People who build and repair radio-controlled cars, model aircraft and small robots need a standard-size digital servo with metal gears. It turns a horn to the angle that the receiver commands and holds it there against the load. It replaces worn or stripped servos, so it must drop into existing bays and take existing horns.

A brand sells it online, 100,000 a year, at a low price. It travels in a padded bag, so nothing inside may shift. Stripped teeth and burnt motors are the usual reasons for returns: a jammed linkage must not destroy it within 2 s. The returns desk must be able to open it with a small screwdriver. Use is in dry weather; no water rating is asked.

The maker is a general small-mechanism firm with plastics, casting, sheet-metal, machining, heat-treatment and electronics shops, and suppliers of standard parts. Its finest gear hob is module 0.3, and its grinders cannot enter very small bores.

| Need | Target or limit |
|---|---|
| Stall torque, 6 V | 1.5 N m |
| Speed, 6 V, unloaded | 0.16 s per 60° |
| At 4.8 V | at least 1.25 N m; at most 0.20 s per 60° |
| Lasting load | 2.5 kg on a 20 mm horn |
| Commanded travel | at least 160° |
| Play at the output | at most 1.2° |
| Supply | 4.8 to 6 V, peaks below 4 A |
| Bay opening | 41.5 × 21 mm, relieved at one end for the lead |
| Mounting screws | four, on 48.4 × 9.2 mm |
| Output axis | on the bay's long centre line, 10.15 mm from its middle toward the lead |
| Length over all, without lead | at most 62 mm |
| Below / above the mounting plane | at most 30 / 19 mm |
| Horn | 25-tooth spline, 5.9 mm across, 4 mm exposed, M3 screw |
| Lead | at least 240 mm, three-way 2.54 mm receiver plug |
| Mass | at most 65 g |

**Design reasoning**

## What the horn asks of the motor

The lasting load is 2.5 × 9.81 × 0.02 = 0.49 N m, a third of stall. At 1.5 N m a 20 mm horn pushes back with 75 N.

I take a can motor 17 mm across and 19 mm long, which fits between the case walls. At 6 V, through lead and bridge, it gives about 8.4 mN m at 3.2 A, and turns at about 19,700 rpm against the train's drag. I assume that four meshes pass 77% of the torque.

- Torque needs a ratio of at least 1.5 / (0.0084 × 0.77) = 232.
- Speed, 62.5 rpm at the output, allows at most 19,700 / 62.5 = 315.
- The 4.8 V targets narrow this to about 245 to 307.

I choose 276, near the middle. Stall at 6 V is then 0.0084 × 275.8 × 0.77 = 1.78 N m. A jam brings that torque, so I size the load path for it, not for 1.5.

## Fitting 276 : 1 into a 20 mm width

| Choice | Alternative | Why it loses |
|---|---|---|
| Motor upright at the far end | Motor on its side | Its shaft lies across the output's, so it needs a right-angle stage |
| Four spur stages | Three stages | Each must give 6.5 : 1. A 10-tooth pinion at module 0.4 then needs a 26 mm wheel; the gear room is 17.8 mm wide |
| Gears folded onto shared axes | One axis after another | The centre distances add up to 38.5 mm; only 30.4 mm lies between the output and the far end |
| Hardened pinions cut on their shafts | Pinions on fixed pins | Their small bores could not be ground after hardening |
| Potentiometer under the output | Magnet and sensor chip | Adds a magnet and a second board to a low-priced servo |

The stages are 10 : 53, 13 : 47 and 11 : 49 at module 0.3, and 13 : 42 at module 0.4. The centre axis stands 11 mm from the output, the far axis 20 mm and the motor 20.45 mm.

The far axis almost coincides with the motor's. The far gear's lower bush therefore sits on a small tower over the motor pinion, and the far wheel has a hollow hub that drops over it. A flat wheel on top of the tower would stand 2.65 mm higher.

Both centre gears share an axis but turn at different speeds. The lower one runs on the upper one's long journal.

## Teeth that survive a jam

Tangential forces at 1.78 N m, with each mesh's loss:

| Mesh | Force | Working face |
|---|---|---|
| Upper pinion, output gear | 1.78 / 0.0084 = 212 N | 3.65 mm |
| Far pinion, upper wheel | about 80 N | 1.7 mm |
| Lower pinion, far wheel | about 20 N | 1.0 mm |
| Motor pinion, lower wheel | about 5.5 N | 1.0 mm |

I estimate root stresses of 530 to 560 MPa in the two slow meshes. Brass would yield there, so these gears are hardened steel. The third mesh takes steel as sold, and the motor mesh takes brass.

Pinions are shifted outward against undercut and wheels inward by as much. The teeth are cut thin so that moulded centres may close up without jamming. In the last mesh this costs 0.05 mm of play at 8.4 mm radius, or 0.34°; all four meshes together cost 0.57°.

## Holding the output shaft

The horn pulls above the case and the teeth push inside it. I put a 6 × 10 × 2.5 mm ball bearing in the cover and a 6 × 12 × 3 mm one inside the output wheel's skirt, on a post of the deck. Their middles are 7.35 mm apart. At stall the horn gives 89 N and the teeth 226 N along their line of action:

- upper: (89 × 12.8 + 226 × 1.8) / 7.35 = 210 N, rated 218 N static;
- lower: (89 × 5.5 + 226 × 5.6) / 7.35 = 239 N, rated 295 N.

The post is hollow, so the potentiometer's shaft passes through it to an acetal fork in the output gear. The fork grips the blade without play.

Commanded travel is 180°. A 2 mm stud on the output wheel meets blocks in the cover at 95° each way. It presses with 1.78 / 0.0066 = 270 N.

## A case that places the gears

Three mouldings are clamped by four 2 × 30 mm screws from below. The middle case carries motor, potentiometer, lower bearing and two bushes. The cover carries the other bearing, two bushes and the mounting tabs. Crush ribs take up the play at the motor, the potentiometer, both bearings and the joint between deck and cover. The wall behind them carries the load.

The most loaded bush sees about 180 N. On a 2 mm journal with 1.1 mm of full contact that is 180 / (2 × 1.1) = 82 MPa, too much for plastic to run on. The bush spreads it over its seat: 180 / (3.2 × 1.4) = 40 MPa.

## How each piece is made

| Pieces | Material | Process and what it asks |
|---|---|---|
| Top cover, middle case, bottom cover | PA6-GF30 | Injection moulded: 0.5° draft, walls about 1 mm, gear seats sized in the mould |
| Output gear | Stainless 420 | Metal injection moulded: the spline's pitch, 5.9 / 25 = 0.24 module, is too fine for our hobs. Tapped, hardened, seats ground |
| Far and upper pinion | 42CrMo4, 52 HRC | Turned, hobbed, hardened, journals ground to 1.985 mm |
| Upper wheel | 42CrMo4, 50 HRC | Turned, hobbed, hardened |
| Lower pinion, far wheel | 42CrMo4, 30 HRC | Turned and hobbed from bar as sold |
| Motor pinion, lower wheel | Brass C360 | Turned, hobbed |
| Four bushes | Phosphor bronze | Turned and reamed in one chucking |
| Coupler | Acetal | Injection moulded |
| Grommet | NBR | Moulded, with a side core for the lead |
| Foam pad, label | Foam, PET | Die-cut |
| Control board | FR4 | Etched, reflowed |

Pinions are pressed into their wheels by their own cut-down teeth, so no key is needed. Motor, bearings, potentiometer, screws and lead with plug are bought.

## Board and wires

The board lies beside the motor, under the potentiometer. Ledges stop it above, and a foam pad under the controller presses it against them, so it cannot rattle in the post. The rubber grommet's neck is 3.0 mm high in a 2.6 mm notch, so it grips the lead. The potentiometer's wires are folded once, which lets the board lie beside the case while it is soldered. No wire crosses a moving joint.

The controller cuts the drive to 30% when the output has stood still under it for 2 s. If the program hangs or a bridge transistor fails shorted, that cut fails too: a jam would leave 6 × 3.2 = 19 W on, and the motor could burn. I mean to guard against both. The sensing resistor, gate resistors and watchdog below aren't in the model yet and must be added to the circuit and the controller's program before release:

- A 10 mΩ resistor in the bridge's ground return shows the controller the current, 32 mV at 3.2 A. The cut should leave 0.3 × 3.2 = 1.0 A. If more than 1.5 A still flows, the controller switches off all four transistors until the supply is next switched on; one shorted transistor alone cannot feed the motor. Even at 4.8 V with the winding at 150 °C, where copper resists 1.5 times as much, a jam at full drive passes 4.8 / (6 / 3.2 × 1.5) = 1.7 A.
- The controller's watchdog resets a hung program within 0.1 s, and resistors hold all four gates off meanwhile.

Both cases are to be tested. The model draws the board bare and doesn't hold the controller's program, which is a separate job; the commanded travel, the supply peak and the protection in a longer jam depend on it.

## Assembly and opening

1. Press bushes into the case and cover, the upper bearing into the cover by its outer ring, pinions into wheels, the motor pinion onto its shaft, and the coupler into the output gear.
2. Slide the lower gear under the tower's roof; four studs keep it in place. Press the lower bearing on by its inner ring.
3. Fit the motor from below and screw it from the gear side. Fit and clamp the potentiometer.
4. Drop in the far gear, the output gear and the upper gear; grease them and lower the cover.
5. Thread the lead through the grommet, solder the board, seat both, solder the motor's wires to its tags, close the bottom, drive four screws and stick on the label.

One cross-head screwdriver opens it. The same screws hold both covers, so the top cover must be held on if only the board is wanted.

## Check against the brief

| Target | Verdict |
|---|---|
| 1.5 N m at 6 V | 1.78 calculated, 1.67 at 72% efficiency; to be tested |
| 0.16 s at 6 V | 60 / (19,700 / 276 × 6) = 0.14 s; to be tested |
| 4.8 V figures | About 1.4 N m and 0.18 s; to be tested |
| 2.5 kg on 20 mm | About 1.5 W in the winding while lifting; temperature to be tested |
| Travel | The stops allow 190°; the program's 180° is to be tested |
| Play | About 0.9° estimated with play in the seats; to be tested |
| Supply peak | 3.2 A calculated at stall. In a sudden reversal at full speed the motor's own 5.4 V would add to the supply's, (6 + 5.4) / (6 / 3.2) = 6.1 A. The controller's program must therefore short the motor first, which draws nothing from the supply, and add reverse drive only as it slows: at half speed, half drive draws (3 + 2.7) / (6 / 3.2) = 3.0 A, and at standstill full drive draws 3.2 A; this slows reversals a little and is to be tested |
| Bay opening | Met: body 40.5 × 20.2 mm |
| Mounting screws, output axis | Met: 48.4 × 9.2 mm; 10.15 mm |
| Length | Met: 56 mm |
| Below / above mounting plane | Met: 27 / 17 mm |
| Horn | Met: 25 teeth, 5.9 mm, 4 mm exposed, M3 |
| Lead | Met: about 250 mm from grommet to plug, against 240; three-way plug |
| Mass | Met: 55.6 g |
| 2 s jam, postal handling | To be tested |
| Opening with one screwdriver | Met: four case screws, all with a PH0 cross recess |
| Low price, 100,000 a year | Not costed, nor set against the shops' capacity; parts, tools and machine time must be worked out at that volume |

Limits of the design, the first three still open:

- The upper bearing has only 4% in hand at full stall, with the linkage pulling 1 mm below the spline's tip. A pull level with the tip gives 222 N and exceeds its rating. The cover needs a bearing of higher rating, with seat and boss to suit.
- The plug is rated 3 A and passes 3.2 A during a jam. Either its supplier must confirm 3.2 A for 2 s, or the controller must hold the current to 3 A, which leaves 1.78 × 3 / 3.2 = 1.67 N m.
- The stop blocks bear an estimated 85 MPa against a strength of 110; running into them at full speed adds the rotor's energy. That peak must be worked out and tested; if it is too high, the blocks must be thickened.
- Shaft and seams are unsealed, which use in dry weather allows.

design.py (build123d, millimetres) builds the pieces and their assembly, and ends with product, the parts list, where each made piece names the folder of its shop programs. Its other words: bodies: what moves as one, the first standing still; joins: how the copies of a body hold; joints: a tree, each at 0 in the pose drawn; stops: copies that meet at the end of a range; couples: gears, screws, belts and cables; cables: drawn only; order: each copy with the way it comes from, and how far; show: about six seconds of the product at work; yearly: how many are made in a year; spec: the ratings, loads, sizes and flows of such a product; drives: what moves each axis; tools: tool points with their payload. Part 1 of 2:

FILE: design.py
"""Standard-size digital servo with metal gears: 15 kg cm, 0.16 s per 60 degrees at 6 V.

The servo's own frame: X along the case from the output axis, away from the lead; Y across; Z from the base up the output shaft.
"""
from collections import namedtuple
from functools import cache
from math import acos, cos, pi, radians, sin, tan

from build123d import *


# ---- Case
CASE_L, CASE_W, CASE_R = 40.5, 20.2, 0.8  # at the lower seam, where it is widest
CASE_X = (CASE_L - CASE_W) / 2  # middle of the case; the output is as far from the lead end as from the sides
DRAFT = 0.5
LOW_SEAM = 4.0
SEAM, SHOULDER = 26.5, 36.0
TAPER = (SEAM - LOW_SEAM) * tan(radians(DRAFT))
TOP_L, TOP_W, TOP_R = CASE_L - 2 * TAPER, CASE_W - 2 * TAPER, CASE_R - TAPER  # at the upper seam
WALL, TOP_WALL, HOUSING_WALL, ROOF = 1.1, 1.0, 0.9, 1.2
EDGE_R, FINE_R, BASE_R = 0.3, 0.15, 0.4
SLIP, FILM = 0.1, 0.05  # play on each side of a moulded register, and between faces that run on each other
# The seats that place the gears are sized in the mould to 0.03. Crush ribs take up their play, and the wall behind carries the load
SEAT_PLAY, CRUSH, CRUSH_R, CRUSH_RIBS = 0.02, 0.1, 0.4, 5  # the wall's play and the ribs' interference, both across the seat
PLINTH_RIBS = (4, 9.0)  # how many stand along each side of the deck, and their pitch

# ---- Mounting tabs, for the standard servo bay: four screws on 48.4 x 9.2
TAB_Z, TAB_T, TAB_SPAN, TAB_W, TAB_R = 27.0, 2.5, 56.0, 19.4, 2.2
MOUNT_X, MOUNT_Y, MOUNT_L, MOUNT_W, MOUNT_SLOT = 48.4, 9.2, 5.2, 4.0, 2.4
RIB_W, RIB_H, RIB_TOE, RIB_SPAN = 0.8, 2.0, 0.2, 53.0

# ---- Top of the cover
REBATE_W, REBATE_H = 0.3, 0.4  # the fine step round the shoulder
HOUSING_Z, HOUSING_R, HOUSING_W = 38.0, 9.7, 17.4
PAD_Z, PAD_FROM, PAD_TO = 38.5, 11.6, 24.8
BUMP_X, BUMP_R = 11.4, 2.45
ARC_Z, ARC_X, ARC_R = 37.0, 20.5, 6.3
BOSS_Z, BOSS_D, CAP_Z, CAP_D, SHAFT_HOLE = 39.5, 13.0, 40.0, 11.1, 6.3
LABEL_X, LABEL_L, LABEL_W, LABEL_R, LABEL_T = 17.6, 10.0, 15.8, 0.8, 0.15
RECESS_X, RECESS_L, RECESS_W = 17.75, 10.6, 16.1

# ---- Gear train, 276 : 1; the pinions are shifted out against undercut and the wheels in by as much
Gear = namedtuple("Gear", "module teeth shift thin")
PRESSURE_ANGLE, SHIFT = 20, 0.4
# The teeth are thinned by cutting them deeper: at module 0.3 both flanks and tips let the centres close by 0.1, in the last mesh by 0.07.
PINION, WHEEL = (SHIFT, 0.02), (-SHIFT, 0.055)
MOTOR_PINION, LOWER_WHEEL = Gear(0.3, 10, *PINION), Gear(0.3, 53, *WHEEL)  # 12 : 64 would need a hob of module 0.25
LOWER_PINION, FAR_WHEEL = Gear(0.3, 13, *PINION), Gear(0.3, 47, *WHEEL)  # 13 teeth leave a rim round the smallest bore that can be reamed
FAR_PINION, UPPER_WHEEL = Gear(0.3, 11, *PINION), Gear(0.3, 49, *WHEEL)
UPPER_PINION, OUTPUT_WHEEL = Gear(0.4, 13, *PINION), Gear(0.4, 42, -SHIFT, 0.03)
ROOT_ROUND = 0.21  # the hob rounds the roots that it cuts; the moulded output wheel has a full round of this height in each gap


def centres(pinion, wheel):
    return pinion.module * (pinion.teeth + wheel.teeth) / 2


def tip_d(gear):
    return gear.module * (gear.teeth + 2 + 2 * gear.shift)


def cut_shift(gear):
    """The shift at which the teeth come out thinned."""
    return gear.shift - gear.thin / (2 * gear.module * tan(radians(PRESSURE_ANGLE)))


CENTRE_X = centres(UPPER_PINION, OUTPUT_WHEEL)
FAR_X = CENTRE_X + centres(FAR_PINION, UPPER_WHEEL)
MOTOR_X = CENTRE_X + centres(MOTOR_PINION, LOWER_WHEEL)

# Levels and face widths, from the deck up
DECK, DECK_UNDER = 27.1, 25.5
END_PLAY = 0.25  # of each shaft, between two mouldings
MOTOR_PINION_Z, MOTOR_PINION_B = 26.45, 2.0
LOWER_Z, LOWER_WHEEL_B, LOWER_PINION_L, COLLAR_D, COLLAR_L = 27.35, 1.0, 2.75, 3.2, 0.35
FAR_Z, FAR_WHEEL_B, FAR_HUB_D, FAR_HUB_TOP, BELL_D, BELL_TOP = 28.7, 1.0, 10.8, 33.0, 8.0, 31.35
UPPER_Z, UPPER_WHEEL_B, TRAIN_TOP = LOWER_Z + LOWER_PINION_L + FILM, 1.7, 35.9
OUTPUT_Z, OUTPUT_B = 28.7, 3.65  # the foot of its skirt; its teeth start level with the upper pinion's
LOWER_EYE, FAR_EYE, UPPER_EYE, BITE = 4.2, 3.6, 5.6, 0.03  # a pinion's cut-down teeth are pressed into its wheel's eye
BREAK, LEAD_IN = 0.1, 0.3

# ---- Shafts and bushes
# No bore so small can be ground: the two hardened pinions are cut on their shafts, and the lower gear runs on the upper one's
SHAFT_D, SHORT_JOURNAL, LONG_JOURNAL, JOURNAL_BLEND = 1.985, 1.55, 4.3, 0.2
Shaft = namedtuple("Shaft", "gear length eye spigot_l journal blend")  # a short journal stands before the spigot, and this one past the teeth
FAR_SHAFT = Shaft(FAR_PINION, TRAIN_TOP - BELL_TOP, FAR_EYE, FAR_HUB_TOP - BELL_TOP, SHORT_JOURNAL, 0)
UPPER_SHAFT = Shaft(UPPER_PINION, TRAIN_TOP - UPPER_Z, UPPER_EYE, UPPER_WHEEL_B, LONG_JOURNAL, JOURNAL_BLEND)
BUSH_BORE, RUNNING_BORE = 2.0, 2.01  # stock reamers; the lower pinion's bore closes by 0.005 in its wheel
BUSH_D, BUSH_L, BUSH_SEAT, BUSH_PROUD, BUSH_BOSS_D = 3.2, 1.6, 3.17, 0.1, 5.4
DECK_BUSH_Z, TOWER_BUSH_Z, COVER_BUSH_Z = LOWER_Z - FILM - BUSH_L, BELL_TOP - FILM - BUSH_L, TRAIN_TOP + END_PLAY - FILM

# ---- Output: the standard 25T servo spline with an M3 horn screw
SPLINE_TEETH, SPLINE_D, SPLINE_ROOT, SPLINE_LAND, SPLINE_FROM, SPLINE_TOP = 25, 5.9, 5.25, 0.1, 39.2, 44.0
HORN_THREAD, HORN_CORE, HORN_THREAD_L, HORN_DRILL_L, HORN_SINK = 3.0, 2.5, 5.5, 6.5, 3.6
Bearing = namedtuple("Bearing", "bore inner outer d width")  # bore, the rings' facing diameters, outside, width
# At 1.5 N m on a horn of 20 mm, teeth and horn together put up to 180 N on the upper bearing and 200 N on the lower.
UPPER_BEARING, UPPER_BEARING_Z = Bearing(6, 7.0, 8.9, 10, 2.5), 36.3  # MR106, static rating 218 N
LOWER_BEARING = Bearing(6, 7.7, 10.2, 12, 3.0)  # MR126, static rating 295 N
JOURNAL_D, RECESS_D = 5.99, 12.005  # the gear slides into one bearing and over the other, so nothing is pressed through their balls
HUB_D, HUB_TOP, SKIRT_D = 6.6, UPPER_BEARING_Z - END_PLAY, 14.0
RELIEF, RELIEF_D = 0.2, 9.8  # room over the ring that a shoulder must not touch
STOP_R, STOP_D, STOP_TOP, STOP_ANGLE = 6.6, 2.0, 35.8, 95  # the stud on the wheel stops 5 degrees past the commanded travel
STOP_Z, STOP_T, STOP_CORNER, STOP_ROOT = 34.2, 3.4, 0.5, 0.5  # the blocks that take the stud's force at stall, and the radius at their roots
STOP_CORE_R, STOP_CORE_D, STOP_FACE_T = 7.0, 1.1, 1.5  # each is cored against sink marks, behind a face of this thickness

# ---- Coupler: a fork in the output gear, whose jaws spring 0.05 each on the potentiometer's blade and hold 10 N mm against its drag of 2
POCKET, POCKET_R, POCKET_TOP, COUPLER_GRIP = (3.4, 4.5), 0.5, 35.9, 0.08
COUPLER_L, COUPLER_BASE, JAW_W, JAW_T, JAW_GAP, JAW_RELIEF = 4.4, 1.0, 2.6, 1.0, 1.85, 0.15
JAW_LAND, JAW_LEAD = 0.3, 0.4

# ---- Deck
TOWER_D, TOWER_TOP, TOWER_ROOM_D, TOWER_ROOM_TOP, TOWER_FACE_X, TOWER_BOSS_D, SHUT_OFF = 7.4, 29.8, 4.8, 28.9, 19.3, 6.25, 3
POST_STEP_D, POST_FLAT_X, POST_BORE, POST_TOP = 7.4, 2.65, 3.3, 31.3
GUSSET_T, GUSSET_H, GUSSET_L, GUSSET_ANGLES = 1.6, 1.3, 8.2, (90, 135, 180, 225, 270)
STUD_D, STUD_H, STUD_PLAY, STUD_ANGLE = 1.2, 0.55, 0.2, 50
PARTITION_X, PARTITION_T, LEDGE_X, LEDGE_L, LEDGE_Y = 11.1, 0.85, -3.9, 0.9, 7.9

# ---- Motor
MOTOR_D, MOTOR_L, MOTOR_Z, MOTOR_SHAFT, KNURL_D = 17.0, 19.0, 24.5, 1.5, 1.58
MOTOR_BOSS_D, MOTOR_BOSS_H, MOTOR_HOLES, MOTOR_THREAD_L = 6.5, 1.5, 12.0, 3.0
MOTOR_TAG_Y, MOTOR_TAG = 5.0, (1.5, 0.3, 2.2)
ARMATURE_D, ARMATURE_L, AIR_GAP = 12.0, 11.0, 0.25
MOTOR_SCREW_Z, MOTOR_SCREW_SEAT = 26.3, 4.3

# ---- Potentiometer
POT_D, POT_H, POT_SHAFT, POT_BLADE, POT_BLADE_L, POT_KEY = 13.0, 4.5, 3.0, 1.95, 2.0, (0.8, 2.0, 1.5)
POT_Z = DECK_UNDER - POT_H
POT_TAG_X, POT_TAG_PITCH, POT_TAG = -4.5, 2.5, (0.3, 1.2, 2.5)
POT_RING_T, POT_RING_H, POT_SCREW_R, POT_SCREW_ANGLE = 1.0, 3.0, 8.4, 38

# ---- Screws, all of 2 mm with a cross recess
Screw = namedtuple("Screw", "length head_d head_h")
CASE_SCREW, MOTOR_SCREW, POT_SCREW = Screw(30, 3.2, 1.2), Screw(4, 4.0, 1.6), Screw(5, 5.5, 1.6)
SCREW_D, SCREW_HOLE, SCREW_PILOT, SCREW_BOSS_R, SCREW_INSET = 2.0, 2.2, 1.7, 2.0, 2.3
HEAD_SEAT_D, HEAD_SEAT_Z, HEAD_BOSS_R, PILOT_TOP = 3.4, 1.4, 2.6, 34.0
SCREW_X, SCREW_Y = CASE_L - 2 * SCREW_INSET, CASE_W - 2 * SCREW_INSET

# ---- Board and bottom cover
BOARD_Z, BOARD_T, BOARD_FROM, BOARD_TO, BOARD_W, BOARD_NOTCH, BOARD_R = 9.0, 1.0, -8.7, 11.7, 17.4, 3.3, 1.0
WIRE_PITCH, LEAD_HOLE, POT_HOLE = 2.0, 0.9, 0.7
LEAD_PADS = [(-3.5, k * WIRE_PITCH) for k in (1, 0, -1)]  # ground, supply, signal
POT_PADS = [(-7.0, k * WIRE_PITCH) for k in (1, 0, -1)]  # ground, wiper, 3.3 V
MOTOR_PADS = [(9.7, k * MOTOR_TAG_Y) for k in (1, -1)]
POST_L, POST_X, TONGUE_Y, TONGUE_W, TONGUE_T, TONGUE_H = 2.0, (-4.5, 10.6), 4.6, 1.4, 0.8, 1.2
FOAM_X, FOAM_L, FOAM_W, FOAM_T, FOAM_R = 4.8, 10.0, 8.0, 7.5, 1.0  # no seal: squeezed by 1.5 under the controller, it holds the board on its ledges

# ---- Lead, grommet and plug
WIRE_D, MOTOR_WIRE_D, POT_WIRE_D = 1.3, 1.0, 0.7
SLACK_X, SLACK_Z = 6.8, 13.2  # the fold of the potentiometer's wires, over the board's parts
NECK, FLANGE, FLANGE_T = (5.6, 3.0), (7.0, 4.6), 0.8  # width and height
NOTCH = (5.3, 2.6)  # squeezes the neck's rubber by a fifth, so that it grips the lead
SLEEVE, SLEEVE_L, NOSE, GROMMET_L = (6.2, 3.8), 4.6, (5.5, 2.9), 5.7  # the nose keeps 0.8 of rubber round the lead
PLUG_L, PLUG_W, PLUG_T, PLUG_PITCH, PLUG_KEY = 14.0, 7.9, 2.7, 2.54, 0.7  # the three-way receiver plug

UP = (Align.CENTER, Align.CENTER, Align.MIN)
DOWN = (Align.CENTER, Align.CENTER, Align.MAX)


# ---------------------------------------------------------------- sketches and features that several pieces share
def level(z, x=0.0):
    return Plane(origin=(x, 0, z))


def screw_places(z=0.0):
    return [Location((CASE_X + i * SCREW_X / 2, j * SCREW_Y / 2, z)) for i in (-1, 1) for j in (-1, 1)]


def pot_screw_places(z=0.0):
    return [Rot(0, 0, side * POT_SCREW_ANGLE) * Pos(POT_SCREW_R, 0, z) for side in (-1, 1)]


def motor_screw_places(z=0.0):
    return [Pos(MOTOR_X, side * MOTOR_HOLES / 2, z) for side in (-1, 1)]


def case_outline(z, length, width, radius):
    with BuildSketch(level(z, CASE_X)) as outline:
        RectangleRounded(length, width, radius)
    return outline.sketch


def room_outline(z, length, width, boss_r):
    """The inside of the walls, less a screw boss that fills each corner."""
    with BuildSketch(level(z, CASE_X)) as outline:
        Rectangle(length, width)
        with GridLocations(SCREW_X + 2 * boss_r, SCREW_Y + 2 * boss_r, 2, 2):
            RectangleRounded(4 * boss_r, 4 * boss_r, boss_r, mode=Mode.SUBTRACT)
        fillet([v for v in outline.vertices() if abs(v.X) > length / 2 - 0.01 or abs(v.Y) > width / 2 - 0.01], EDGE_R)
    return outline.sketch


def housing_outline(z, inset):
    """The round housing over the output wheel, and the strip over the other gears."""
    with BuildSketch(level(z)) as outline:
        Circle(HOUSING_R - inset)
        Rectangle(PAD_TO - inset, HOUSING_W - 2 * inset, align=(Align.MIN, Align.CENTER))
        fillet(outline.vertices().filter_by_position(Axis.X, 1, PAD_TO + BREAK), EDGE_R)
    return outline.sketch


def drafted(sketch, height, edge=0.0, angle=DRAFT):
    """A sketch drawn upward with draft; edge rounds its top."""
    with BuildPart() as block:
        extrude(sketch, height, dir=(0, 0, 1))
        sides = [f for f in block.faces() if abs(f.normal_at().Z) < 0.5]
        draft(sides, level(sketch.vertices()[0].Z), angle)
        if edge:
            fillet(block.faces().sort_by(Axis.Z)[-1].edges(), edge)
    return block.part


def peg(d, z0, z1, x=0.0, y=0.0, edge=0.0, angle=DRAFT):
    """A drafted round, d across at z0 and thinner toward z1."""
    with BuildPart() as cone:
        with Locations(Location((x, y, z0), (0 if z1 > z0 else 180, 0, 0))):
            Cone(d / 2, d / 2 - abs(z1 - z0) * tan(radians(angle)), abs(z1 - z0), align=UP)
        if edge:
            fillet(cone.edges().filter_by(GeomType.CIRCLE).sort_by(Axis.Z)[-1 if z1 > z0 else 0], edge)
    return cone.part


def ribbed(z, d, x=0.0, turn=180, post=False):
    """The bore for a round of this diameter, or the post for such a bore, with its crush ribs."""
    side = -1 if post else 1
    with BuildSketch(level(z, x)) as seat:
        Circle((d + side * SEAT_PLAY) / 2)
        with PolarLocations(d / 2 + side * (CRUSH_R - CRUSH / 2), CRUSH_RIBS, turn):
            Circle(CRUSH_R, mode=Mode.ADD if post else Mode.SUBTRACT)
    return seat.sketch


def mouth(z, d, x=0.0):
    """The lead-in of a ribbed bore that opens downward at z."""
    return peg(d + 2 * LEAD_IN, z, z + LEAD_IN + CRUSH, x, angle=45)


def turned(points):
    """Half a section, as (radius, z), to revolve about Z."""
    with BuildSketch(Plane.XZ) as section:
        with BuildLine():
            Polyline(*points, close=True)
        make_face()
    return section.sketch


def tooth_gaps(gear, root_round=0.0):
    """The involute gaps; a tooth stands on +X. root_round: how far above the root a full round runs into the flanks."""
    pitch_r, pressure = gear.module * gear.teeth / 2, radians(PRESSURE_ANGLE)
    base_r, root_r = pitch_r * cos(pressure), pitch_r - gear.module * (1.25 - cut_shift(gear))
    foot_r = root_r + root_round
    start_r, end_r = max(base_r, foot_r), tip_d(gear) / 2 + 0.02
    gap = gear.module * (pi / 2 - 2 * cut_shift(gear) * tan(pressure))

    def flank(r, side):
        roll = acos(min(base_r / r, 1))
        angle = gap / (2 * pitch_r) - (tan(pressure) - pressure) + (tan(roll) - roll)
        return r * cos(angle), side * r * sin(angle)

    with BuildSketch() as one:
        with BuildLine():
            for side in (1, -1):
                ThreePointArc(*[flank(r, side) for r in (start_r, (start_r + end_r) / 2, end_r)])
                if foot_r < base_r:
                    Line(flank(foot_r, side), flank(base_r, side))
            ThreePointArc(flank(foot_r, 1), (root_r, 0), flank(foot_r, -1))
            ThreePointArc(flank(end_r, 1), (end_r, 0), flank(end_r, -1))
        make_face()
    with BuildSketch() as gaps:
        with PolarLocations(0, gear.teeth, 180 / gear.teeth):
            add(one.sketch)
    return gaps.sketch


def grommet_notch(z):
    """The seat of the grommet's neck in the lead end wall, half on each side of the lower seam."""
    with BuildSketch(Plane.YZ.offset(-CASE_W / 2 - 1)) as notch:
        with Locations((0, z)):
            SlotOverall(*NOTCH)
    return notch.sketch


# ---------------------------------------------------------------- mouldings
@cache
def top_cover_skin():
    with BuildPart() as skin:
        extrude(case_outline(SEAM, TOP_L, TOP_W, TOP_R), TAB_Z - SEAM)
        ledge = SHOULDER - REBATE_H
        add(drafted(case_outline(TAB_Z, TOP_L, TOP_W, TOP_R), ledge - TAB_Z, BREAK))
        inset = REBATE_W + (ledge - TAB_Z) * tan(radians(DRAFT))
        add(drafted(case_outline(ledge, TOP_L - 2 * inset, TOP_W - 2 * inset, EDGE_R), REBATE_H, FINE_R))
        # tabs with their slotted holes
        with BuildSketch(level(TAB_Z, CASE_X), mode=Mode.PRIVATE) as tabs:
            RectangleRounded(TAB_SPAN, TAB_W, TAB_R)
            with GridLocations(MOUNT_X, MOUNT_Y, 2, 2):
                SlotOverall(MOUNT_L, MOUNT_W, mode=Mode.SUBTRACT)
            with GridLocations(TAB_SPAN, MOUNT_Y, 2, 2):
                Rectangle(TAB_SPAN - MOUNT_X, MOUNT_SLOT, mode=Mode.SUBTRACT)
            fillet([v for v in tabs.vertices() if abs(abs(abs(v.Y) - MOUNT_Y / 2) - MOUNT_SLOT / 2) < 0.01], EDGE_R)
        add(drafted(tabs.sketch, TAB_T, FINE_R))
        # a rib on each tab
        with BuildSketch(Plane(origin=(CASE_X, 0, TAB_Z + TAB_T), x_dir=(1, 0, 0), z_dir=(0, -1, 0))):
            side = [(RIB_SPAN / 2, -RIB_TOE), (RIB_SPAN / 2, RIB_TOE), (TOP_L / 2 - RIB_TOE, RIB_H)]
            Polygon(*side, *[(-x, z) for x, z in reversed(side)], align=None)
        extrude(amount=RIB_W / 2, both=True)
        # gear housing, label pad with the bump over the centre shaft, and the arc over the far gear
        sunk = SHOULDER - 2 * EDGE_R
        add(drafted(housing_outline(sunk, 0), HOUSING_Z - sunk, FINE_R))
        with BuildSketch(level(sunk), mode=Mode.PRIVATE) as pad:
            with Locations((PAD_FROM, 0)):
                Rectangle(PAD_TO - PAD_FROM, HOUSING_W, align=(Align.MIN, Align.CENTER))
            with Locations((BUMP_X, 0)):
                Circle(BUMP_R)
            fillet(pad.vertices().filter_by_position(Axis.X, PAD_FROM - BREAK, PAD_TO + BREAK), EDGE_R)
        add(drafted(pad.sketch, PAD_Z - sunk, FINE_R))
        add(peg(2 * ARC_R, sunk, ARC_Z, ARC_X, edge=FINE_R))
        with BuildSketch(level(PAD_Z, RECESS_X)):
            RectangleRounded(RECESS_L, RECESS_W, LABEL_R)
        extrude(amount=-LABEL_T, mode=Mode.SUBTRACT)
        # stepped shaft boss
        add(peg(BOSS_D, HOUSING_Z, BOSS_Z, edge=FINE_R))
        add(peg(CAP_D, BOSS_Z, CAP_Z, edge=FINE_R))
    return skin.part


@cache
def make_top_cover():
    ceiling, seat_top = HOUSING_Z - WALL, UPPER_BEARING_Z + UPPER_BEARING.width
    with BuildPart() as cover:
        add(top_cover_skin())
        # gear room
        under = SHOULDER - ROOF
        add(drafted(room_outline(SEAM, TOP_L - 2 * TOP_WALL, TOP_W - 2 * TOP_WALL, SCREW_BOSS_R), under - SEAM), mode=Mode.SUBTRACT)
        add(drafted(housing_outline(under, HOUSING_WALL), ceiling - under), mode=Mode.SUBTRACT)
        add(peg(2 * (ARC_R - TOP_WALL), under, ARC_Z - ROOF, ARC_X), mode=Mode.SUBTRACT)
        # two blocks that stop the stud on the output wheel; the face that it meets is rounded into roof and wall
        room_r = HOUSING_R - HOUSING_WALL
        with BuildPart(mode=Mode.PRIVATE) as stud_room:
            Box(room_r, STOP_D, UPPER_BEARING_Z - SEAM, align=(Align.MIN, Align.CENTER, Align.MAX))
            fillet(stud_room.edges(), STOP_ROOT)
        with BuildPart():
            for side in (1, -1):
                turn = (0, 0, side * (180 - STOP_ANGLE))
                with BuildSketch(level(STOP_Z).rotated(turn)):
                    with Locations((UPPER_BEARING.d / 2 + LEAD_IN, -side * (STOP_D + STOP_T - STOP_ROOT) / 2)):
                        RectangleRounded(HOUSING_R, STOP_T + STOP_ROOT, STOP_CORNER, align=(Align.MIN, Align.CENTER))
                extrude(amount=ceiling - STOP_Z)
                with Locations(level(UPPER_BEARING_Z).rotated(turn)):
                    add(stud_room.part, mode=Mode.SUBTRACT)
            add(top_cover_skin(), mode=Mode.INTERSECT)
        # seat of the upper bearing, which bears on its outer ring only; its boss reaches out to the wall and carries the blocks
        add(peg(2 * room_r, ceiling, UPPER_BEARING_Z))
        with Locations([Rot(0, 0, side * (180 - STOP_ANGLE)) * Pos(STOP_CORE_R, -side * ((STOP_D + STOP_CORE_D) / 2 + STOP_FACE_T), STOP_Z) for side in (1, -1)]):
            Cylinder(STOP_CORE_D / 2, ceiling - STOP_Z, align=UP, mode=Mode.SUBTRACT)  # the blocks' cores
        extrude(ribbed(UPPER_BEARING_Z, UPPER_BEARING.d), UPPER_BEARING.width, mode=Mode.SUBTRACT)
        add(mouth(UPPER_BEARING_Z, UPPER_BEARING.d), mode=Mode.SUBTRACT)
        with Locations((0, 0, seat_top)):
            Cylinder(UPPER_BEARING.outer / 2 - RELIEF, RELIEF, align=UP, mode=Mode.SUBTRACT)
            Cylinder(SHAFT_HOLE / 2, CAP_Z - seat_top, align=UP, mode=Mode.SUBTRACT)
        # bosses for the two bushes
        for x in (CENTRE_X, FAR_X):
            add(peg(BUSH_BOSS_D, ceiling, COVER_BUSH_Z + BUSH_PROUD, x))
            with Locations((x, 0, COVER_BUSH_Z)):
                Cylinder(BUSH_SEAT / 2, BUSH_L, align=UP, mode=Mode.SUBTRACT)
        # pilot holes of the case screws
        with Locations(screw_places(SEAM)):
            Cylinder(SCREW_PILOT / 2, PILOT_TOP - SEAM, align=UP, mode=Mode.SUBTRACT)
            Cone(SCREW_HOLE / 2, SCREW_PILOT / 2, LEAD_IN, align=UP, mode=Mode.SUBTRACT)
    return cover.part


def screw_channel(z):
    """Half of each screw's channel through the middle case, cored from the seam at z."""
    middle = (LOW_SEAM + SEAM) / 2
    return [peg(SCREW_HOLE + TAPER, z, middle, place.position.X, place.position.Y) for place in screw_places()]


@cache
def middle_case_skin():
    """The outside and, under the top cover, the gear deck."""
    with BuildPart() as skin:
        add(drafted(case_outline(LOW_SEAM, CASE_L, CASE_W, CASE_R), SEAM - LOW_SEAM))
        # the deck is a plinth whose crush ribs centre the top cover
        room_l, room_w = TOP_L - 2 * TOP_WALL, TOP_W - 2 * TOP_WALL
        add(drafted(room_outline(SEAM, room_l - 2 * SEAT_PLAY, room_w - 2 * SEAT_PLAY, SCREW_BOSS_R + SLIP), DECK - SEAM, FINE_R))
        count, pitch = PLINTH_RIBS
        inset, rib = 2 * CRUSH_R - CRUSH, peg(2 * CRUSH_R, SEAM, DECK - BREAK, CASE_X, edge=2 * BREAK)
        with GridLocations(pitch, room_w - inset, count, 2):
            add(rib)
        with GridLocations(room_l - inset, pitch, 2, 2):
            add(rib)
        # post of the lower bearing; a flat clears the lower wheel
        with BuildPart():
            with Locations((0, 0, DECK)):
                Cylinder(POST_STEP_D / 2, OUTPUT_Z - DECK, align=UP)
            extrude(ribbed(OUTPUT_Z, LOWER_BEARING.bore, post=True), POST_TOP - OUTPUT_Z)
            add(peg(LOWER_BEARING.bore + 2 * (POST_TOP - DECK - LEAD_IN), DECK, POST_TOP, angle=45), mode=Mode.INTERSECT)
            split(bisect_by=Plane.YZ.offset(POST_FLAT_X), keep=Keep.BOTTOM)
        # gussets lead the post's bending into the walls
        for angle in GUSSET_ANGLES:
            with BuildSketch(Plane.XZ.rotated((0, 0, angle))):
                Polygon((0, DECK), (GUSSET_L, DECK), (GUSSET_L - EDGE_R, DECK + GUSSET_H), (0, DECK + GUSSET_H), align=None)
            extrude(amount=GUSSET_T / 2, both=True)
        # four studs keep the lower wheel in place until the upper pinion's shaft goes through it
        circle, stud = tip_d(LOWER_WHEEL) + STUD_D + 2 * STUD_PLAY, peg(STUD_D, DECK, DECK + STUD_H, CENTRE_X, edge=FINE_R)
        with GridLocations(circle * cos(radians(STUD_ANGLE)), circle * sin(radians(STUD_ANGLE)), 2, 2):
            add(stud)
        # tower over the motor pinion, which carries the far gear's lower bush
        with BuildSketch(level(DECK, FAR_X)):
            Circle(TOWER_D / 2)
            split(bisect_by=Plane.YZ.offset(TOWER_FACE_X - FAR_X), keep=Keep.TOP)
        extrude(amount=TOWER_TOP - DECK)
        add(peg(TOWER_BOSS_D, DECK, TOWER_BUSH_Z + BUSH_L - BUSH_PROUD, MOTOR_X, angle=SHUT_OFF))
        with Locations((CENTRE_X, 0, DECK_BUSH_Z), (FAR_X, 0, TOWER_BUSH_Z)):
            Cylinder(BUSH_SEAT / 2, BUSH_L, align=UP, mode=Mode.SUBTRACT)
        with Locations(motor_screw_places(MOTOR_SCREW_Z)):
            Cylinder(MOTOR_SCREW_SEAT / 2, DECK - MOTOR_SCREW_Z, align=UP, mode=Mode.SUBTRACT)
        add(screw_channel(SEAM), mode=Mode.SUBTRACT)
    return skin.part


@cache
def make_middle_case():
    ledge_z = BOARD_Z + BOARD_T
    inner = room_outline(LOW_SEAM, CASE_L - 2 * WALL, CASE_W - 2 * WALL, SCREW_BOSS_R)
    with BuildPart() as case:
        add(middle_case_skin())
        add(drafted(inner, DECK_UNDER - LOW_SEAM), mode=Mode.SUBTRACT)
        add(screw_channel(LOW_SEAM), mode=Mode.SUBTRACT)
        # the partition beside the motor and two ribs end as ledges for the board
        span = CASE_W - WALL
        for x, thick, y0, y1 in ((PARTITION_X, PARTITION_T, -span / 2, span / 2), (LEDGE_X, LEDGE_L, LEDGE_Y, span / 2), (LEDGE_X, LEDGE_L, -span / 2, -LEDGE_Y)):
            with BuildSketch(level(ledge_z, x), mode=Mode.PRIVATE) as rib:
                with Locations((0, (y0 + y1) / 2)):
                    Rectangle(thick, y1 - y0)
            add(drafted(rib.sketch, DECK_UNDER - ledge_z, angle=-DRAFT))
        # motor pad with its pilot and screw holes, and the boss under the centre bush
        with BuildSketch(level(MOTOR_Z, MOTOR_X)):
            Circle(MOTOR_BOSS_D / 2 + ROOF)
            Rectangle(MOTOR_SCREW_SEAT + WALL, span)
        extrude(amount=DECK_UNDER - MOTOR_Z)
        add(peg(BUSH_BOSS_D, DECK_UNDER, MOTOR_Z + BREAK, CENTRE_X))
        pilot_top = MOTOR_Z + MOTOR_BOSS_H + BREAK
        extrude(ribbed(MOTOR_Z, MOTOR_BOSS_D, MOTOR_X), pilot_top - MOTOR_Z, mode=Mode.SUBTRACT)
        add(mouth(MOTOR_Z, MOTOR_BOSS_D, MOTOR_X), mode=Mode.SUBTRACT)
        add(peg(TOWER_ROOM_D, MOTOR_Z, TOWER_ROOM_TOP, MOTOR_X), mode=Mode.SUBTRACT)
        with Locations(motor_screw_places(MOTOR_Z)):
            Cylinder(SCREW_HOLE / 2, DECK - MOTOR_Z, align=UP, mode=Mode.SUBTRACT)
        # window through which the lower wheel reaches the motor pinion; it starts above the pilot, which is closed all round
        foot = TOWER_BOSS_D + 2 * (DECK - pilot_top) * tan(radians(SHUT_OFF))
        with BuildPart(mode=Mode.SUBTRACT):
            add(peg(foot, pilot_top, TOWER_ROOM_TOP, MOTOR_X, angle=SHUT_OFF))
            split(bisect_by=Plane.YZ.offset(TOWER_FACE_X), keep=Keep.BOTTOM)
        # keyed socket that grips the potentiometer all round, and two bosses that end short, so that the screws' heads bear on its rim
        socket_z = DECK_UNDER - POT_RING_H
        with BuildSketch(level(DECK_UNDER)):
            Circle(POT_D / 2 + POT_RING_T)
            with Locations((-POT_D / 2, 0)):
                Rectangle(4 * POT_RING_T, POT_KEY[1] + 2 * SLIP, mode=Mode.SUBTRACT)
        extrude(amount=-POT_RING_H)
        for place in pot_screw_places():
            add(peg(2 * SCREW_BOSS_R, DECK_UNDER, POT_Z + SLIP, place.position.X, place.position.Y))
        extrude(ribbed(POT_Z, POT_D, turn=0), POT_H, mode=Mode.SUBTRACT)
        with Locations((0, 0, POT_Z)):
            Cylinder(POT_D / 2 + SLIP, socket_z - POT_Z, align=UP, mode=Mode.SUBTRACT)
        add(peg(POT_D + 2 * SLIP, socket_z, socket_z + LEAD_IN, angle=30), mode=Mode.SUBTRACT)
        add(peg(POST_BORE, DECK_UNDER, POST_TOP), mode=Mode.SUBTRACT)
        with Locations(pot_screw_places(POT_Z)):
            Cylinder(SCREW_PILOT / 2, POT_SCREW.length + SCREW_D / 4, align=UP, mode=Mode.SUBTRACT)
        extrude(grommet_notch(LOW_SEAM), WALL + 2, mode=Mode.SUBTRACT)
    return case.part


@cache
def bottom_cover_skin():
    """Built seam down: z = 0 is the lower seam, and the base looks up."""
    with BuildPart() as skin:
        add(drafted(case_outline(0, CASE_L, CASE_W, CASE_R), LOW_SEAM, BASE_R))
        with Locations(screw_places(LOW_SEAM)):  # seats of the screw heads
            Cylinder(HEAD_SEAT_D / 2, HEAD_SEAT_Z, align=DOWN, mode=Mode.SUBTRACT)
    return skin.part


@cache
def make_bottom_cover():
    floor, inner_l, inner_w = LOW_SEAM - ROOF, CASE_L - 2 * WALL, CASE_W - 2 * WALL
    with BuildPart() as cover:
        add(bottom_cover_skin())
        add(drafted(room_outline(0, inner_l, inner_w, HEAD_BOSS_R), floor), mode=Mode.SUBTRACT)
        with Locations(screw_places()):
            Cylinder(SCREW_HOLE / 2, LOW_SEAM, align=UP, mode=Mode.SUBTRACT)
        # four posts keep the board from leaving its ledges; they and four tongues locate the cover in the case
        reach, post_t = BOARD_Z - LOW_SEAM - END_PLAY, inner_w / 2 - SLIP - FILM - LEDGE_Y
        with BuildSketch(level(-reach), mode=Mode.PRIVATE) as post:
            Rectangle(POST_L, post_t)
        with Locations([(x, side * (LEDGE_Y + post_t / 2), 0) for x in POST_X for side in (1, -1)]):
            add(drafted(post.sketch, reach + floor, angle=-DRAFT))
        with Locations([(x, side * (inner_w - WALL / 2) / 2, 0) for x in POST_X for side in (1, -1)]):
            Box(POST_L - 2 * EDGE_R, WALL, floor, align=UP)
        with Locations((CASE_X, 0, floor)):
            with GridLocations(inner_l - 2 * SLIP - TONGUE_T, 2 * TONGUE_Y, 2, 2):
                Box(TONGUE_T, TONGUE_W, floor + TONGUE_H, align=DOWN)
            with GridLocations(inner_l, 2 * TONGUE_Y, 2, 2):
                Box(TONGUE_T, TONGUE_W, floor, align=DOWN)
        extrude(grommet_notch(0), WALL + 2, mode=Mode.SUBTRACT)
    return cover.part


def grommet_steps():
    """Section, start and end of each step; z = 0 is the outside of the case, and the lead leaves along +Z."""
    inside = -WALL - FILM
    return [(FLANGE, inside - FLANGE_T, inside), (NECK, inside, 0), (FLANGE, 0, FLANGE_T), (SLEEVE, FLANGE_T, SLEEVE_L), (NOSE, SLEEVE_L, GROMMET_L)]


def grommet_skin():
    with BuildPart() as skin:
        for size, z0, z1 in grommet_steps():
            with BuildSketch(level(z0)):
                SlotOverall(*size)
            extrude(amount=z1 - z0)
    return skin.part


def ribbon_outline(z):
    with BuildSketch(level(z)) as ribbon:
        SlotOverall(3 * WIRE_D, WIRE_D)
    return ribbon.sketch


def make_grommet():
    with BuildPart() as grommet:
        add(grommet_skin())
        extrude(ribbon_outline(0), GROMMET_L, both=True, mode=Mode.SUBTRACT)
    return grommet.part


# ---------------------------------------------------------------- flat pieces
def make_label():
    with BuildPart() as label:
        with BuildSketch():
            RectangleRounded(LABEL_L, LABEL_W, LABEL_R)
        extrude(amount=LABEL_T)
    return label.part


def make_foam_pad():
    with BuildPart() as pad:
        with BuildSketch():
            RectangleRounded(FOAM_L, FOAM_W, FOAM_R)
        extrude(amount=FOAM_T)
    return pad.part


def board_outline():
    with BuildSketch() as outline:
        with Locations((BOARD_FROM, 0)):
            Rectangle(BOARD_TO - BOARD_FROM, BOARD_W, align=(Align.MIN, Align.CENTER))
        with Locations((BOARD_FROM, BOARD_W / 2), (BOARD_FROM, -BOARD_W / 2)):  # clears the screw bosses
            Rectangle(2 * BOARD_NOTCH, 2 * BOARD_NOTCH, mode=Mode.SUBTRACT)
        fillet(outline.vertices(), BOARD_R)
    return outline.sketch


def make_control_board():
    with BuildPart() as board:
        extrude(board_outline(), BOARD_T)
        with Locations(LEAD_PADS + MOTOR_PADS):
            Hole(LEAD_HOLE / 2)
        with Locations(POT_PADS):
            Hole(POT_HOLE / 2)
    return board.part


# ---------------------------------------------------------------- gears and bushes
def bored(outside, bore, length):
    """An outside profile, from z = 0 up, closed by a bore with broken edges."""
    r = bore / 2
    return [*outside, (r + BREAK, length), (r, length - BREAK), (r, BREAK), (r + BREAK, 0)]


def pinion_profile(gear, length, eye, spigot_l):
    """The teeth are cut down to a spigot at z = 0."""
    tip, spigot = tip_d(gear) / 2, (eye + BITE) / 2
    return [(spigot - BREAK, 0), (spigot, 2 * BREAK), (spigot, spigot_l), (tip, spigot_l), (tip, length - BREAK), (tip - BREAK, length)]


def disc_profile(d, length):
    return [(d / 2 - BREAK, 0), (d / 2, BREAK), (d / 2, length - BREAK), (d / 2 - BREAK, length)]


LOWER_TEETH_L = LOWER_PINION_L - COLLAR_L
LOWER_PINION_PROFILE = [*pinion_profile(LOWER_PINION, LOWER_TEETH_L, LOWER_EYE, LOWER_WHEEL_B), (COLLAR_D / 2, LOWER_TEETH_L), (COLLAR_D / 2, LOWER_PINION_L)]
FAR_WHEEL_L, BELL_DEPTH = FAR_HUB_TOP - FAR_Z, BELL_TOP - FAR_Z
FAR_WHEEL_PROFILE = [*disc_profile(tip_d(FAR_WHEEL), FAR_WHEEL_B), (FAR_HUB_D / 2, FAR_WHEEL_B), (FAR_HUB_D / 2, FAR_WHEEL_L - LEAD_IN), (FAR_HUB_D / 2 - LEAD_IN, FAR_WHEEL_L)]
OUTPUT_L, SKIRT_L, HUB_L, JOURNAL_L, POCKET_L = (z - OUTPUT_Z for z in (SPLINE_TOP, UPPER_Z, HUB_TOP, SPLINE_FROM, POCKET_TOP))
WHEEL_L, RELIEF_L = SKIRT_L + OUTPUT_B, LOWER_BEARING.width + RELIEF


def spur_gear(gear, outside, bore, length):
    with BuildPart() as spur:
        revolve(turned(bored(outside, bore, length)), Axis.Z)
        extrude(tooth_gaps(gear), length, mode=Mode.SUBTRACT)
    return spur.part


def shaft_pinion(shaft):
    """z = 0 is the spigot's end."""
    with BuildPart() as pinion:
        with Locations((0, 0, -SHORT_JOURNAL)):
            Cylinder(SHAFT_D / 2, SHORT_JOURNAL + shaft.length + shaft.journal, align=UP)
        chamfer(pinion.edges().filter_by(GeomType.CIRCLE), FINE_R)
        revolve(turned([(0, 0), *pinion_profile(shaft.gear, shaft.length, shaft.eye, shaft.spigot_l), (0, shaft.length)]), Axis.Z)
        if shaft.blend:
            root = pinion.edges().filter_by(GeomType.CIRCLE).filter_by_position(Axis.Z, shaft.length - FILM, shaft.length + FILM)
            fillet(root.sort_by(SortBy.RADIUS)[0], shaft.blend)
        extrude(tooth_gaps(shaft.gear), shaft.length, mode=Mode.SUBTRACT)
    return pinion.part


def make_motor_pinion():  # the shaft's knurl cuts into its drilled bore
    return spur_gear(MOTOR_PINION, disc_profile(tip_d(MOTOR_PINION), MOTOR_PINION_B), MOTOR_SHAFT, MOTOR_PINION_B)


def make_lower_wheel():
    return spur_gear(LOWER_WHEEL, disc_profile(tip_d(LOWER_WHEEL), LOWER_WHEEL_B), LOWER_EYE, LOWER_WHEEL_B)


def make_lower_pinion():  # from bar as sold, at 30 HRC; its collar carries the upper pinion
    with BuildPart() as pinion:
        add(spur_gear(LOWER_PINION, LOWER_PINION_PROFILE, RUNNING_BORE, LOWER_PINION_L))
        add(peg(RUNNING_BORE + 2 * JOURNAL_BLEND, LOWER_PINION_L, LOWER_PINION_L - LEAD_IN, angle=45), mode=Mode.SUBTRACT)
    return pinion.part


def make_far_wheel():  # a bell whose hollow hub covers the tower; from bar as sold, at 30 HRC
    with BuildPart() as wheel:
        add(spur_gear(FAR_WHEEL, FAR_WHEEL_PROFILE, FAR_EYE, FAR_WHEEL_L))
        Cylinder(BELL_D / 2, BELL_DEPTH, align=UP, mode=Mode.SUBTRACT)
        Cone(BELL_D / 2 + BREAK, BELL_D / 2, BREAK, align=UP, mode=Mode.SUBTRACT)
    return wheel.part


def make_far_pinion():  # hardened to 52 HRC
    return shaft_pinion(FAR_SHAFT)


def make_upper_wheel():  # hardened to 50 HRC
    return spur_gear(UPPER_WHEEL, disc_profile(tip_d(UPPER_WHEEL), UPPER_WHEEL_B), UPPER_EYE, UPPER_WHEEL_B)


def make_upper_pinion():  # hardened to 52 HRC
    return shaft_pinion(UPPER_SHAFT)


def spline_outline():
    """Straight-flanked teeth with a narrow land at tip and root."""
    pitch, land = 2 * pi / SPLINE_TEETH, SPLINE_LAND / SPLINE_D
    tooth = [(SPLINE_D, -land), (SPLINE_D, land), (SPLINE_ROOT, pitch / 2 - land), (SPLINE_ROOT, pitch / 2 + land)]
    return [(d / 2 * cos(k * pitch + angle), d / 2 * sin(k * pitch + angle)) for k in range(SPLINE_TEETH) for d, angle in tooth]


def output_gear_skin(journal_d):
    """The outside: skirt, wheel, hub, journal, spline, and the stud that meets the cover's stops."""
    tip = tip_d(OUTPUT_WHEEL) / 2
    with BuildPart() as skin:
        revolve(turned([(0, 0), (SKIRT_D / 2, 0), (SKIRT_D / 2, SKIRT_L), (tip, SKIRT_L), (tip, WHEEL_L - BREAK), (tip - BREAK, WHEEL_L), (HUB_D / 2, WHEEL_L), (HUB_D / 2, HUB_L),
                        (journal_d / 2, HUB_L), (journal_d / 2, JOURNAL_L - 2 * BREAK), (SPLINE_D / 2 + 0.01, JOURNAL_L), (0, JOURNAL_L)]), Axis.Z)
        extrude(tooth_gaps(OUTPUT_WHEEL, ROOT_ROUND), WHEEL_L, mode=Mode.SUBTRACT)
        with BuildSketch(level(JOURNAL_L), mode=Mode.PRIVATE) as spline:
            Polygon(*spline_outline(), align=None)
        with BuildPart():
            add(drafted(spline.sketch, OUTPUT_L - JOURNAL_L, angle=DRAFT / 2))
            add(peg(SPLINE_D + 2 * (OUTPUT_L - JOURNAL_L - FINE_R), JOURNAL_L, OUTPUT_L, angle=45), mode=Mode.INTERSECT)
        add(peg(STOP_D, WHEEL_L, STOP_TOP - OUTPUT_Z, -STOP_R, edge=EDGE_R))
        fillet(skin.edges(Select.LAST).filter_by(GeomType.CIRCLE).sort_by(Axis.Z)[0], FINE_R)  # the stud's root
    return skin.part


def output_gear_room(recess_d):
    """From below: the lower bearing's seat, the room over its inner ring, and the coupler's pocket."""
    r, depth = recess_d / 2, LOWER_BEARING.width
    with BuildPart() as room:
        revolve(turned([(0, 0), (r + LEAD_IN, 0), (r, LEAD_IN), (r, depth), (RELIEF_D / 2, depth), (RELIEF_D / 2, RELIEF_L), (0, RELIEF_L)]), Axis.Z)
        with BuildSketch(level(RELIEF_L), mode=Mode.PRIVATE) as pocket:
            RectangleRounded(*POCKET, POCKET_R)
        add(drafted(pocket.sketch, POCKET_L - RELIEF_L, angle=DRAFT / 2))
    return room.part


def make_output_gear():  # no hob of the shop cuts so fine a spline: the whole gear is metal injection moulded in stainless steel and hardened to 48 HRC
    drill_z, point = OUTPUT_L - HORN_DRILL_L, HORN_CORE / 2 / tan(radians(59))
    horn_hole = [(0, OUTPUT_L), (HORN_SINK / 2, OUTPUT_L), (HORN_THREAD / 2, OUTPUT_L - (HORN_SINK - HORN_THREAD) / 2), (HORN_THREAD / 2, OUTPUT_L - HORN_THREAD_L),
                 (HORN_CORE / 2, OUTPUT_L - HORN_THREAD_L), (HORN_CORE / 2, drill_z), (0, drill_z - point)]
    with BuildPart() as gear:
        add(output_gear_skin(JOURNAL_D))
        add(output_gear_room(RECESS_D), mode=Mode.SUBTRACT)
        revolve(turned(horn_hole), Axis.Z, mode=Mode.SUBTRACT)
    return gear.part


def make_potentiometer_coupler():
    """It lies flat: x = 0 is the back of its base, and the jaws reach along -X."""
    inner, grip, land = JAW_GAP / 2 + JAW_RELIEF, JAW_GAP / 2, JAW_LEAD - COUPLER_L
    with BuildPart() as coupler:
        with BuildSketch(Plane.YZ):
            RectangleRounded(POCKET[1] + COUPLER_GRIP, POCKET[0] + COUPLER_GRIP, POCKET_R + COUPLER_GRIP / 2)
        extrude(amount=-COUPLER_BASE)
        chamfer(coupler.faces().sort_by(Axis.X)[-1].edges(), 2 * BREAK)
        with BuildSketch():
            Polygon((-COUPLER_BASE, inner), (-COUPLER_BASE, inner + JAW_T), (-COUPLER_L, inner + JAW_T), (-COUPLER_L, grip + JAW_LEAD), (land, grip), (land + JAW_LAND, grip),
                    (land + 2 * JAW_LAND, inner), align=None)
            mirror(about=Plane.XZ)
        extrude(amount=JAW_W / 2, both=True)
    return coupler.part


def make_pin_bush():  # z = 0 is its thrust face; its knurl stands 0.1 proud all round and bites into the plastic; it is drawn plain
    with BuildPart() as bush:
        revolve(turned([*disc_profile(BUSH_D, BUSH_L), (BUSH_BORE / 2, BUSH_L), (BUSH_BORE / 2, BREAK), (BUSH_BORE / 2 + BREAK, 0)]), Axis.Z)
    return bush.part


# ---------------------------------------------------------------- bought parts
def make_ring(inside, outside, width):
    with BuildPart() as ring:
        Cylinder(outside / 2, width, align=UP)
        Hole(inside / 2)
        chamfer(ring.edges().filter_by(GeomType.CIRCLE), BREAK)
    return ring.part


def make_inner_ring(bearing):
    return make_ring(bearing.bore, bearing.inner, bearing.width)


def make_outer_ring(bearing):
    """With the balls and their cage, which reach in to the inner ring."""
    with BuildPart() as ring:
        add(make_ring(bearing.outer, bearing.d, bearing.width))
        revolve(turned([(r, z) for r, z in ((bearing.inner / 2 + FILM, LEAD_IN), (bearing.outer / 2, LEAD_IN), (bearing.outer / 2, bearing.width - LEAD_IN),
                                            (bearing.inner / 2 + FILM, bearing.width - LEAD_IN))]), Axis.Z)
    return ring.part


def make_screw(screw):
    with BuildPart() as part:
        Cylinder(screw.head_d / 2, screw.head_h, align=UP)
        fillet(part.edges().sort_by(Axis.Z)[-1], screw.head_h / 2)
        Cylinder(SCREW_D / 2, screw.length, align=DOWN)
        chamfer(part.edges().sort_by(Axis.Z)[0], 2 * BREAK)
        with BuildSketch(level(screw.head_h)):
            with PolarLocations(0, 2, angular_range=180):
                Rectangle(SCREW_D, SCREW_D / 4)
        extrude(amount=-screw.head_h * 2 / 3, mode=Mode.SUBTRACT)
    return part.part


def make_motor_can():
    """z = 0 is the mounting face."""
    with BuildPart() as can:
        Cylinder(MOTOR_D / 2, MOTOR_L, align=DOWN)
        fillet(can.edges().filter_by(GeomType.CIRCLE), 2 * EDGE_R)
        with Locations((0, 0, -MOTOR_L / 2)):
            Cylinder(MOTOR_BOSS_D / 2, MOTOR_L + 2 * MOTOR_BOSS_H)
            Cylinder(ARMATURE_D / 2 + AIR_GAP, ARMATURE_L + 2 * AIR_GAP, mode=Mode.SUBTRACT)
        with Locations((0, 0, -MOTOR_L - AIR_GAP)):
            Cylinder(MOTOR_SHAFT / 2 + FILM / 2, 2 * MOTOR_L, align=UP, mode=Mode.SUBTRACT)
        with GridLocations(0, MOTOR_HOLES, 1, 2):
            Cylinder(SCREW_D / 2, MOTOR_THREAD_L, align=DOWN, mode=Mode.SUBTRACT)
        with Locations((0, MOTOR_TAG_Y, -MOTOR_L), (0, -MOTOR_TAG_Y, -MOTOR_L)):
            Box(*MOTOR_TAG, align=DOWN)
    return can.part

def make_motor_rotor():
    with BuildPart() as rotor:
        with Locations((0, 0, -MOTOR_L)):
            Cylinder(MOTOR_SHAFT / 2, MOTOR_L + MOTOR_PINION_Z + MOTOR_PINION_B - MOTOR_Z, align=UP)
        chamfer(rotor.edges().filter_by(GeomType.CIRCLE), BREAK)
        with Locations((0, 0, -MOTOR_L / 2)):
            Cylinder(ARMATURE_D / 2, ARMATURE_L)
        with Locations((0, 0, MOTOR_PINION_Z - MOTOR_Z)):
            Cylinder(KNURL_D / 2, MOTOR_PINION_B - 2 * BREAK, align=UP)
    return rotor.part


def make_potentiometer():
    """z = 0 is the face that lies against the deck."""
    with BuildPart() as pot:
        Cylinder(POT_D / 2, POT_H, align=DOWN)
        chamfer(pot.edges().sort_by(Axis.Z)[-1], LEAD_IN)
        with Locations((-POT_D / 2, 0, 0)):
            Box(2 * POT_KEY[0], *POT_KEY[1:], align=DOWN)
        with Locations([(POT_TAG_X, k * POT_TAG_PITCH, -POT_H) for k in (1, 0, -1)]):
            Box(*POT_TAG, align=DOWN)
        Cylinder(POT_SHAFT / 2 + FILM / 2, POT_H - 1, align=DOWN, mode=Mode.SUBTRACT)
    return pot.part


def make_potentiometer_shaft():
    blade_z = POST_TOP - DECK_UNDER
    with BuildPart() as shaft:
        with Locations((0, 0, 1 - POT_H + FILM)):
            Cylinder(POT_SHAFT / 2, POT_H - 1 - FILM + blade_z + POT_BLADE_L, align=UP)
        with Locations([(0, side * (POT_BLADE + POT_SHAFT) / 2, blade_z) for side in (1, -1)]):
            Box(POT_SHAFT, POT_SHAFT, POT_BLADE_L, align=UP, mode=Mode.SUBTRACT)
        chamfer(shaft.faces().sort_by(Axis.Z)[-1].edges(), 2 * BREAK)
    return shaft.part


def make_plug():
    """It lies flat on z = 0; the wires enter at x = 0. Two chamfered edges are its key."""
    with BuildPart() as plug:
        Box(PLUG_L, PLUG_W, PLUG_T, align=(Align.MIN, Align.CENTER, Align.MIN))
        chamfer(plug.edges().filter_by(Axis.X).group_by(Axis.Z)[0], PLUG_KEY)
        with Locations([(0, k * PLUG_PITCH, PLUG_T / 2) for k in (1, 0, -1)]):
            with Locations((PLUG_L, 0, 0)):  # socket contacts
                Box(PLUG_L / 2, 1, 1, mode=Mode.SUBTRACT)
            with Locations((PLUG_L / 2, 0, PLUG_T / 2)):  # latch windows
                Box(2, 1.5, 1, mode=Mode.SUBTRACT)
    return plug.part


LYING = Pos(0, 0, CASE_W / 2) * Rot(90, 0, 0)
OUT, BACK = [0, -1, 0], [0, 1, 0]  # up the output shaft, and toward the base
FLIP = Rot(180, 0, 0)


def at(x, y, z):
    return [x, -z, y + CASE_W / 2]


def way(x, y, z):
    return [x, -z, y]


def put(x, z, turn=0.0):
    return LYING * Pos(x, 0, z) * Rot(0, 0, turn)


# Each station: the ribbon's middle, its heading in plan, and its twist from upright, in degrees.
LEAD_EXIT = -CASE_W / 2 - GROMMET_L
LEAD_STATIONS = [((-22, -3.2, 10.9), 168, 0), ((-32, 0.6, 11.3), 155, 35), ((-48, 10, 7.5), 148, 70), ((-70, 22, WIRE_D / 2), 160, 90)]
LOOP_X, LOOP_Y, LOOP_R = -96, -14, 36
LEAD_STATIONS += [((LOOP_X + LOOP_R * sin(radians(a)), LOOP_Y - LOOP_R * cos(radians(a)), WIRE_D / 2), a, 90) for a in (205, 250, 295, 340)]
PLUG_AT = (-48, -50, 0)


def lead_wire(k, colour):
    """k = 1, 0, -1: ground, supply and signal, from the board's pad to the plug."""
    x, y = LEAD_PADS[1 - k]
    through = [(at(x, y, BOARD_Z), way(0, 0, -1)), (at(-CASE_W / 2 + WALL + FLANGE_T, k * WIRE_D, LOW_SEAM), way(-1, 0, 0)), (at(LEAD_EXIT, k * WIRE_D, LOW_SEAM), way(-1, 0, 0))]
    for (x, y, z), heading, twist in LEAD_STATIONS:
        c, s, aside = cos(radians(heading)), sin(radians(heading)), k * WIRE_D * sin(radians(twist))
        through.append(([x + aside * s, y - aside * c, z + k * WIRE_D * cos(radians(twist))], [c, s, -0.3 if twist == 70 else 0]))
    through.append(([PLUG_AT[0] - PLUG_L, PLUG_AT[1] - k * WIRE_D, WIRE_D / 2], [1, 0, 0]))
    through.append(([PLUG_AT[0], PLUG_AT[1] - k * PLUG_PITCH, PLUG_T / 2], [1, 0, 0]))
    return {"d": WIRE_D, "finish": colour, "through": [["case", p, d] for p, d in through]}


def motor_wire(x, y):
    tag_z = MOTOR_Z - MOTOR_L - MOTOR_TAG[2] + MOTOR_WIRE_D / 2
    return {"d": MOTOR_WIRE_D, "finish": "red plastic", "through": [["case", at(x, y, BOARD_Z), way(0, 0, -1)], ["case", at(x + BOARD_Z - tag_z, y, tag_z), way(1, 0, 0)],
                                                                    ["case", at(MOTOR_X - MOTOR_TAG[0] / 2, y, tag_z), way(1, 0, 0)]]}


def pot_wire(k, colour):
    """36 long and folded once, so that the board can lie outside the case while it is soldered."""
    (x, y), top, tag_z = POT_PADS[1 - k], BOARD_Z + BOARD_T, POT_Z - POT_TAG[2] + POT_WIRE_D / 2
    fold = (tag_z - SLACK_Z) / 2
    through = [((x, y, top), (0, 0, 1)), ((x + SLACK_Z - top, y, SLACK_Z), (1, 0, 0)), ((SLACK_X, y, SLACK_Z), (1, 0, 0)), ((SLACK_X + fold, y, SLACK_Z + fold), (0, 0, 1)),
               ((SLACK_X, y, tag_z), (-1, 0, 0)), ((POT_TAG_X + POT_TAG[0] / 2, k * POT_TAG_PITCH, tag_z), (-1, 0, 0))]
    return {"d": POT_WIRE_D, "finish": colour, "through": [["case", at(*p), way(*d)] for p, d in through]}


if __name__ == "__main__":
    bush, case_screw, motor_screw, pot_screw = make_pin_bush(), make_screw(CASE_SCREW), make_screw(MOTOR_SCREW), make_screw(POT_SCREW)
    bush_places = [put(CENTRE_X, DECK_BUSH_Z + BUSH_L) * FLIP, put(FAR_X, TOWER_BUSH_Z + BUSH_L) * FLIP, put(CENTRE_X, COVER_BUSH_Z), put(FAR_X, COVER_BUSH_Z)]
    assembly = Compound(children=[
        LYING * make_middle_case(),  # Middle case-1
        LYING * make_top_cover(),  # Top cover-1
        put(0, LOW_SEAM) * FLIP * make_bottom_cover(),  # Bottom cover-1
        put(LABEL_X, PAD_Z - LABEL_T) * make_label(),  # Label-1
        put(-CASE_W / 2, LOW_SEAM) * Location(Plane(origin=(0, 0, 0), x_dir=(0, 1, 0), z_dir=(-1, 0, 0))) * make_grommet(),  # Grommet-1
        put(FOAM_X, ROOF) * make_foam_pad(),  # Foam pad-1
        put(0, BOARD_Z) * make_control_board(),  # Control board-1
        *[place * bush for place in bush_places],  # Pin bush
        put(MOTOR_X, MOTOR_Z) * make_motor_can(),  # Motor can-1
        put(MOTOR_X, MOTOR_Z) * make_motor_rotor(),  # Motor rotor-1
        put(MOTOR_X, MOTOR_PINION_Z, 180 / MOTOR_PINION.teeth) * make_motor_pinion(),  # Motor pinion-1
        put(CENTRE_X, LOWER_Z) * make_lower_wheel(),  # Lower wheel-1
        put(CENTRE_X, LOWER_Z) * make_lower_pinion(),  # Lower pinion-1
        put(FAR_X, FAR_Z) * make_far_wheel(),  # Far wheel-1
        put(FAR_X, BELL_TOP) * make_far_pinion(),  # Far pinion-1
        put(CENTRE_X, TRAIN_TOP - UPPER_WHEEL_B) * make_upper_wheel(),  # Upper wheel-1
        put(CENTRE_X, TRAIN_TOP) * FLIP * make_upper_pinion(),  # Upper pinion-1
        put(0, OUTPUT_Z) * make_output_gear(),  # Output gear-1
        put(0, POCKET_TOP) * Rot(0, -90, 0) * make_potentiometer_coupler(),  # Potentiometer coupler-1
        put(0, UPPER_BEARING_Z) * make_inner_ring(UPPER_BEARING),  # Upper bearing inner ring-1
        put(0, UPPER_BEARING_Z) * make_outer_ring(UPPER_BEARING),  # Upper bearing outer ring-1
        put(0, OUTPUT_Z) * make_inner_ring(LOWER_BEARING),  # Lower bearing inner ring-1
        put(0, OUTPUT_Z) * make_outer_ring(LOWER_BEARING),  # Lower bearing outer ring-1
        put(0, DECK_UNDER) * make_potentiometer(),  # Potentiometer-1
        put(0, DECK_UNDER) * make_potentiometer_shaft(),  # Potentiometer shaft-1
        *[LYING * place * motor_screw for place in motor_screw_places(MOTOR_SCREW_Z)],  # Motor screw
        *[LYING * place * FLIP * pot_screw for place in pot_screw_places(POT_Z)],  # Potentiometer screw
        *[LYING * place * FLIP * case_screw for place in screw_places(HEAD_SEAT_Z)],  # Case screw
        Pos(PLUG_AT) * make_plug(),  # Plug-1
    ])

BLACK = "#202022 plastic"
MOTOR = "brushed DC motor 17 x 19, 6 V, 20500 rpm, 8.9 mN m and 3.4 A at stall, knurled 1.5 mm shaft"
POT = "rotary potentiometer 5 kohm, 13 mm, 220 degrees, flatted 3 mm shaft"
MR106, MR126 = "ball bearing MR106 6 x 10 x 2.5", "ball bearing MR126 6 x 12 x 3"
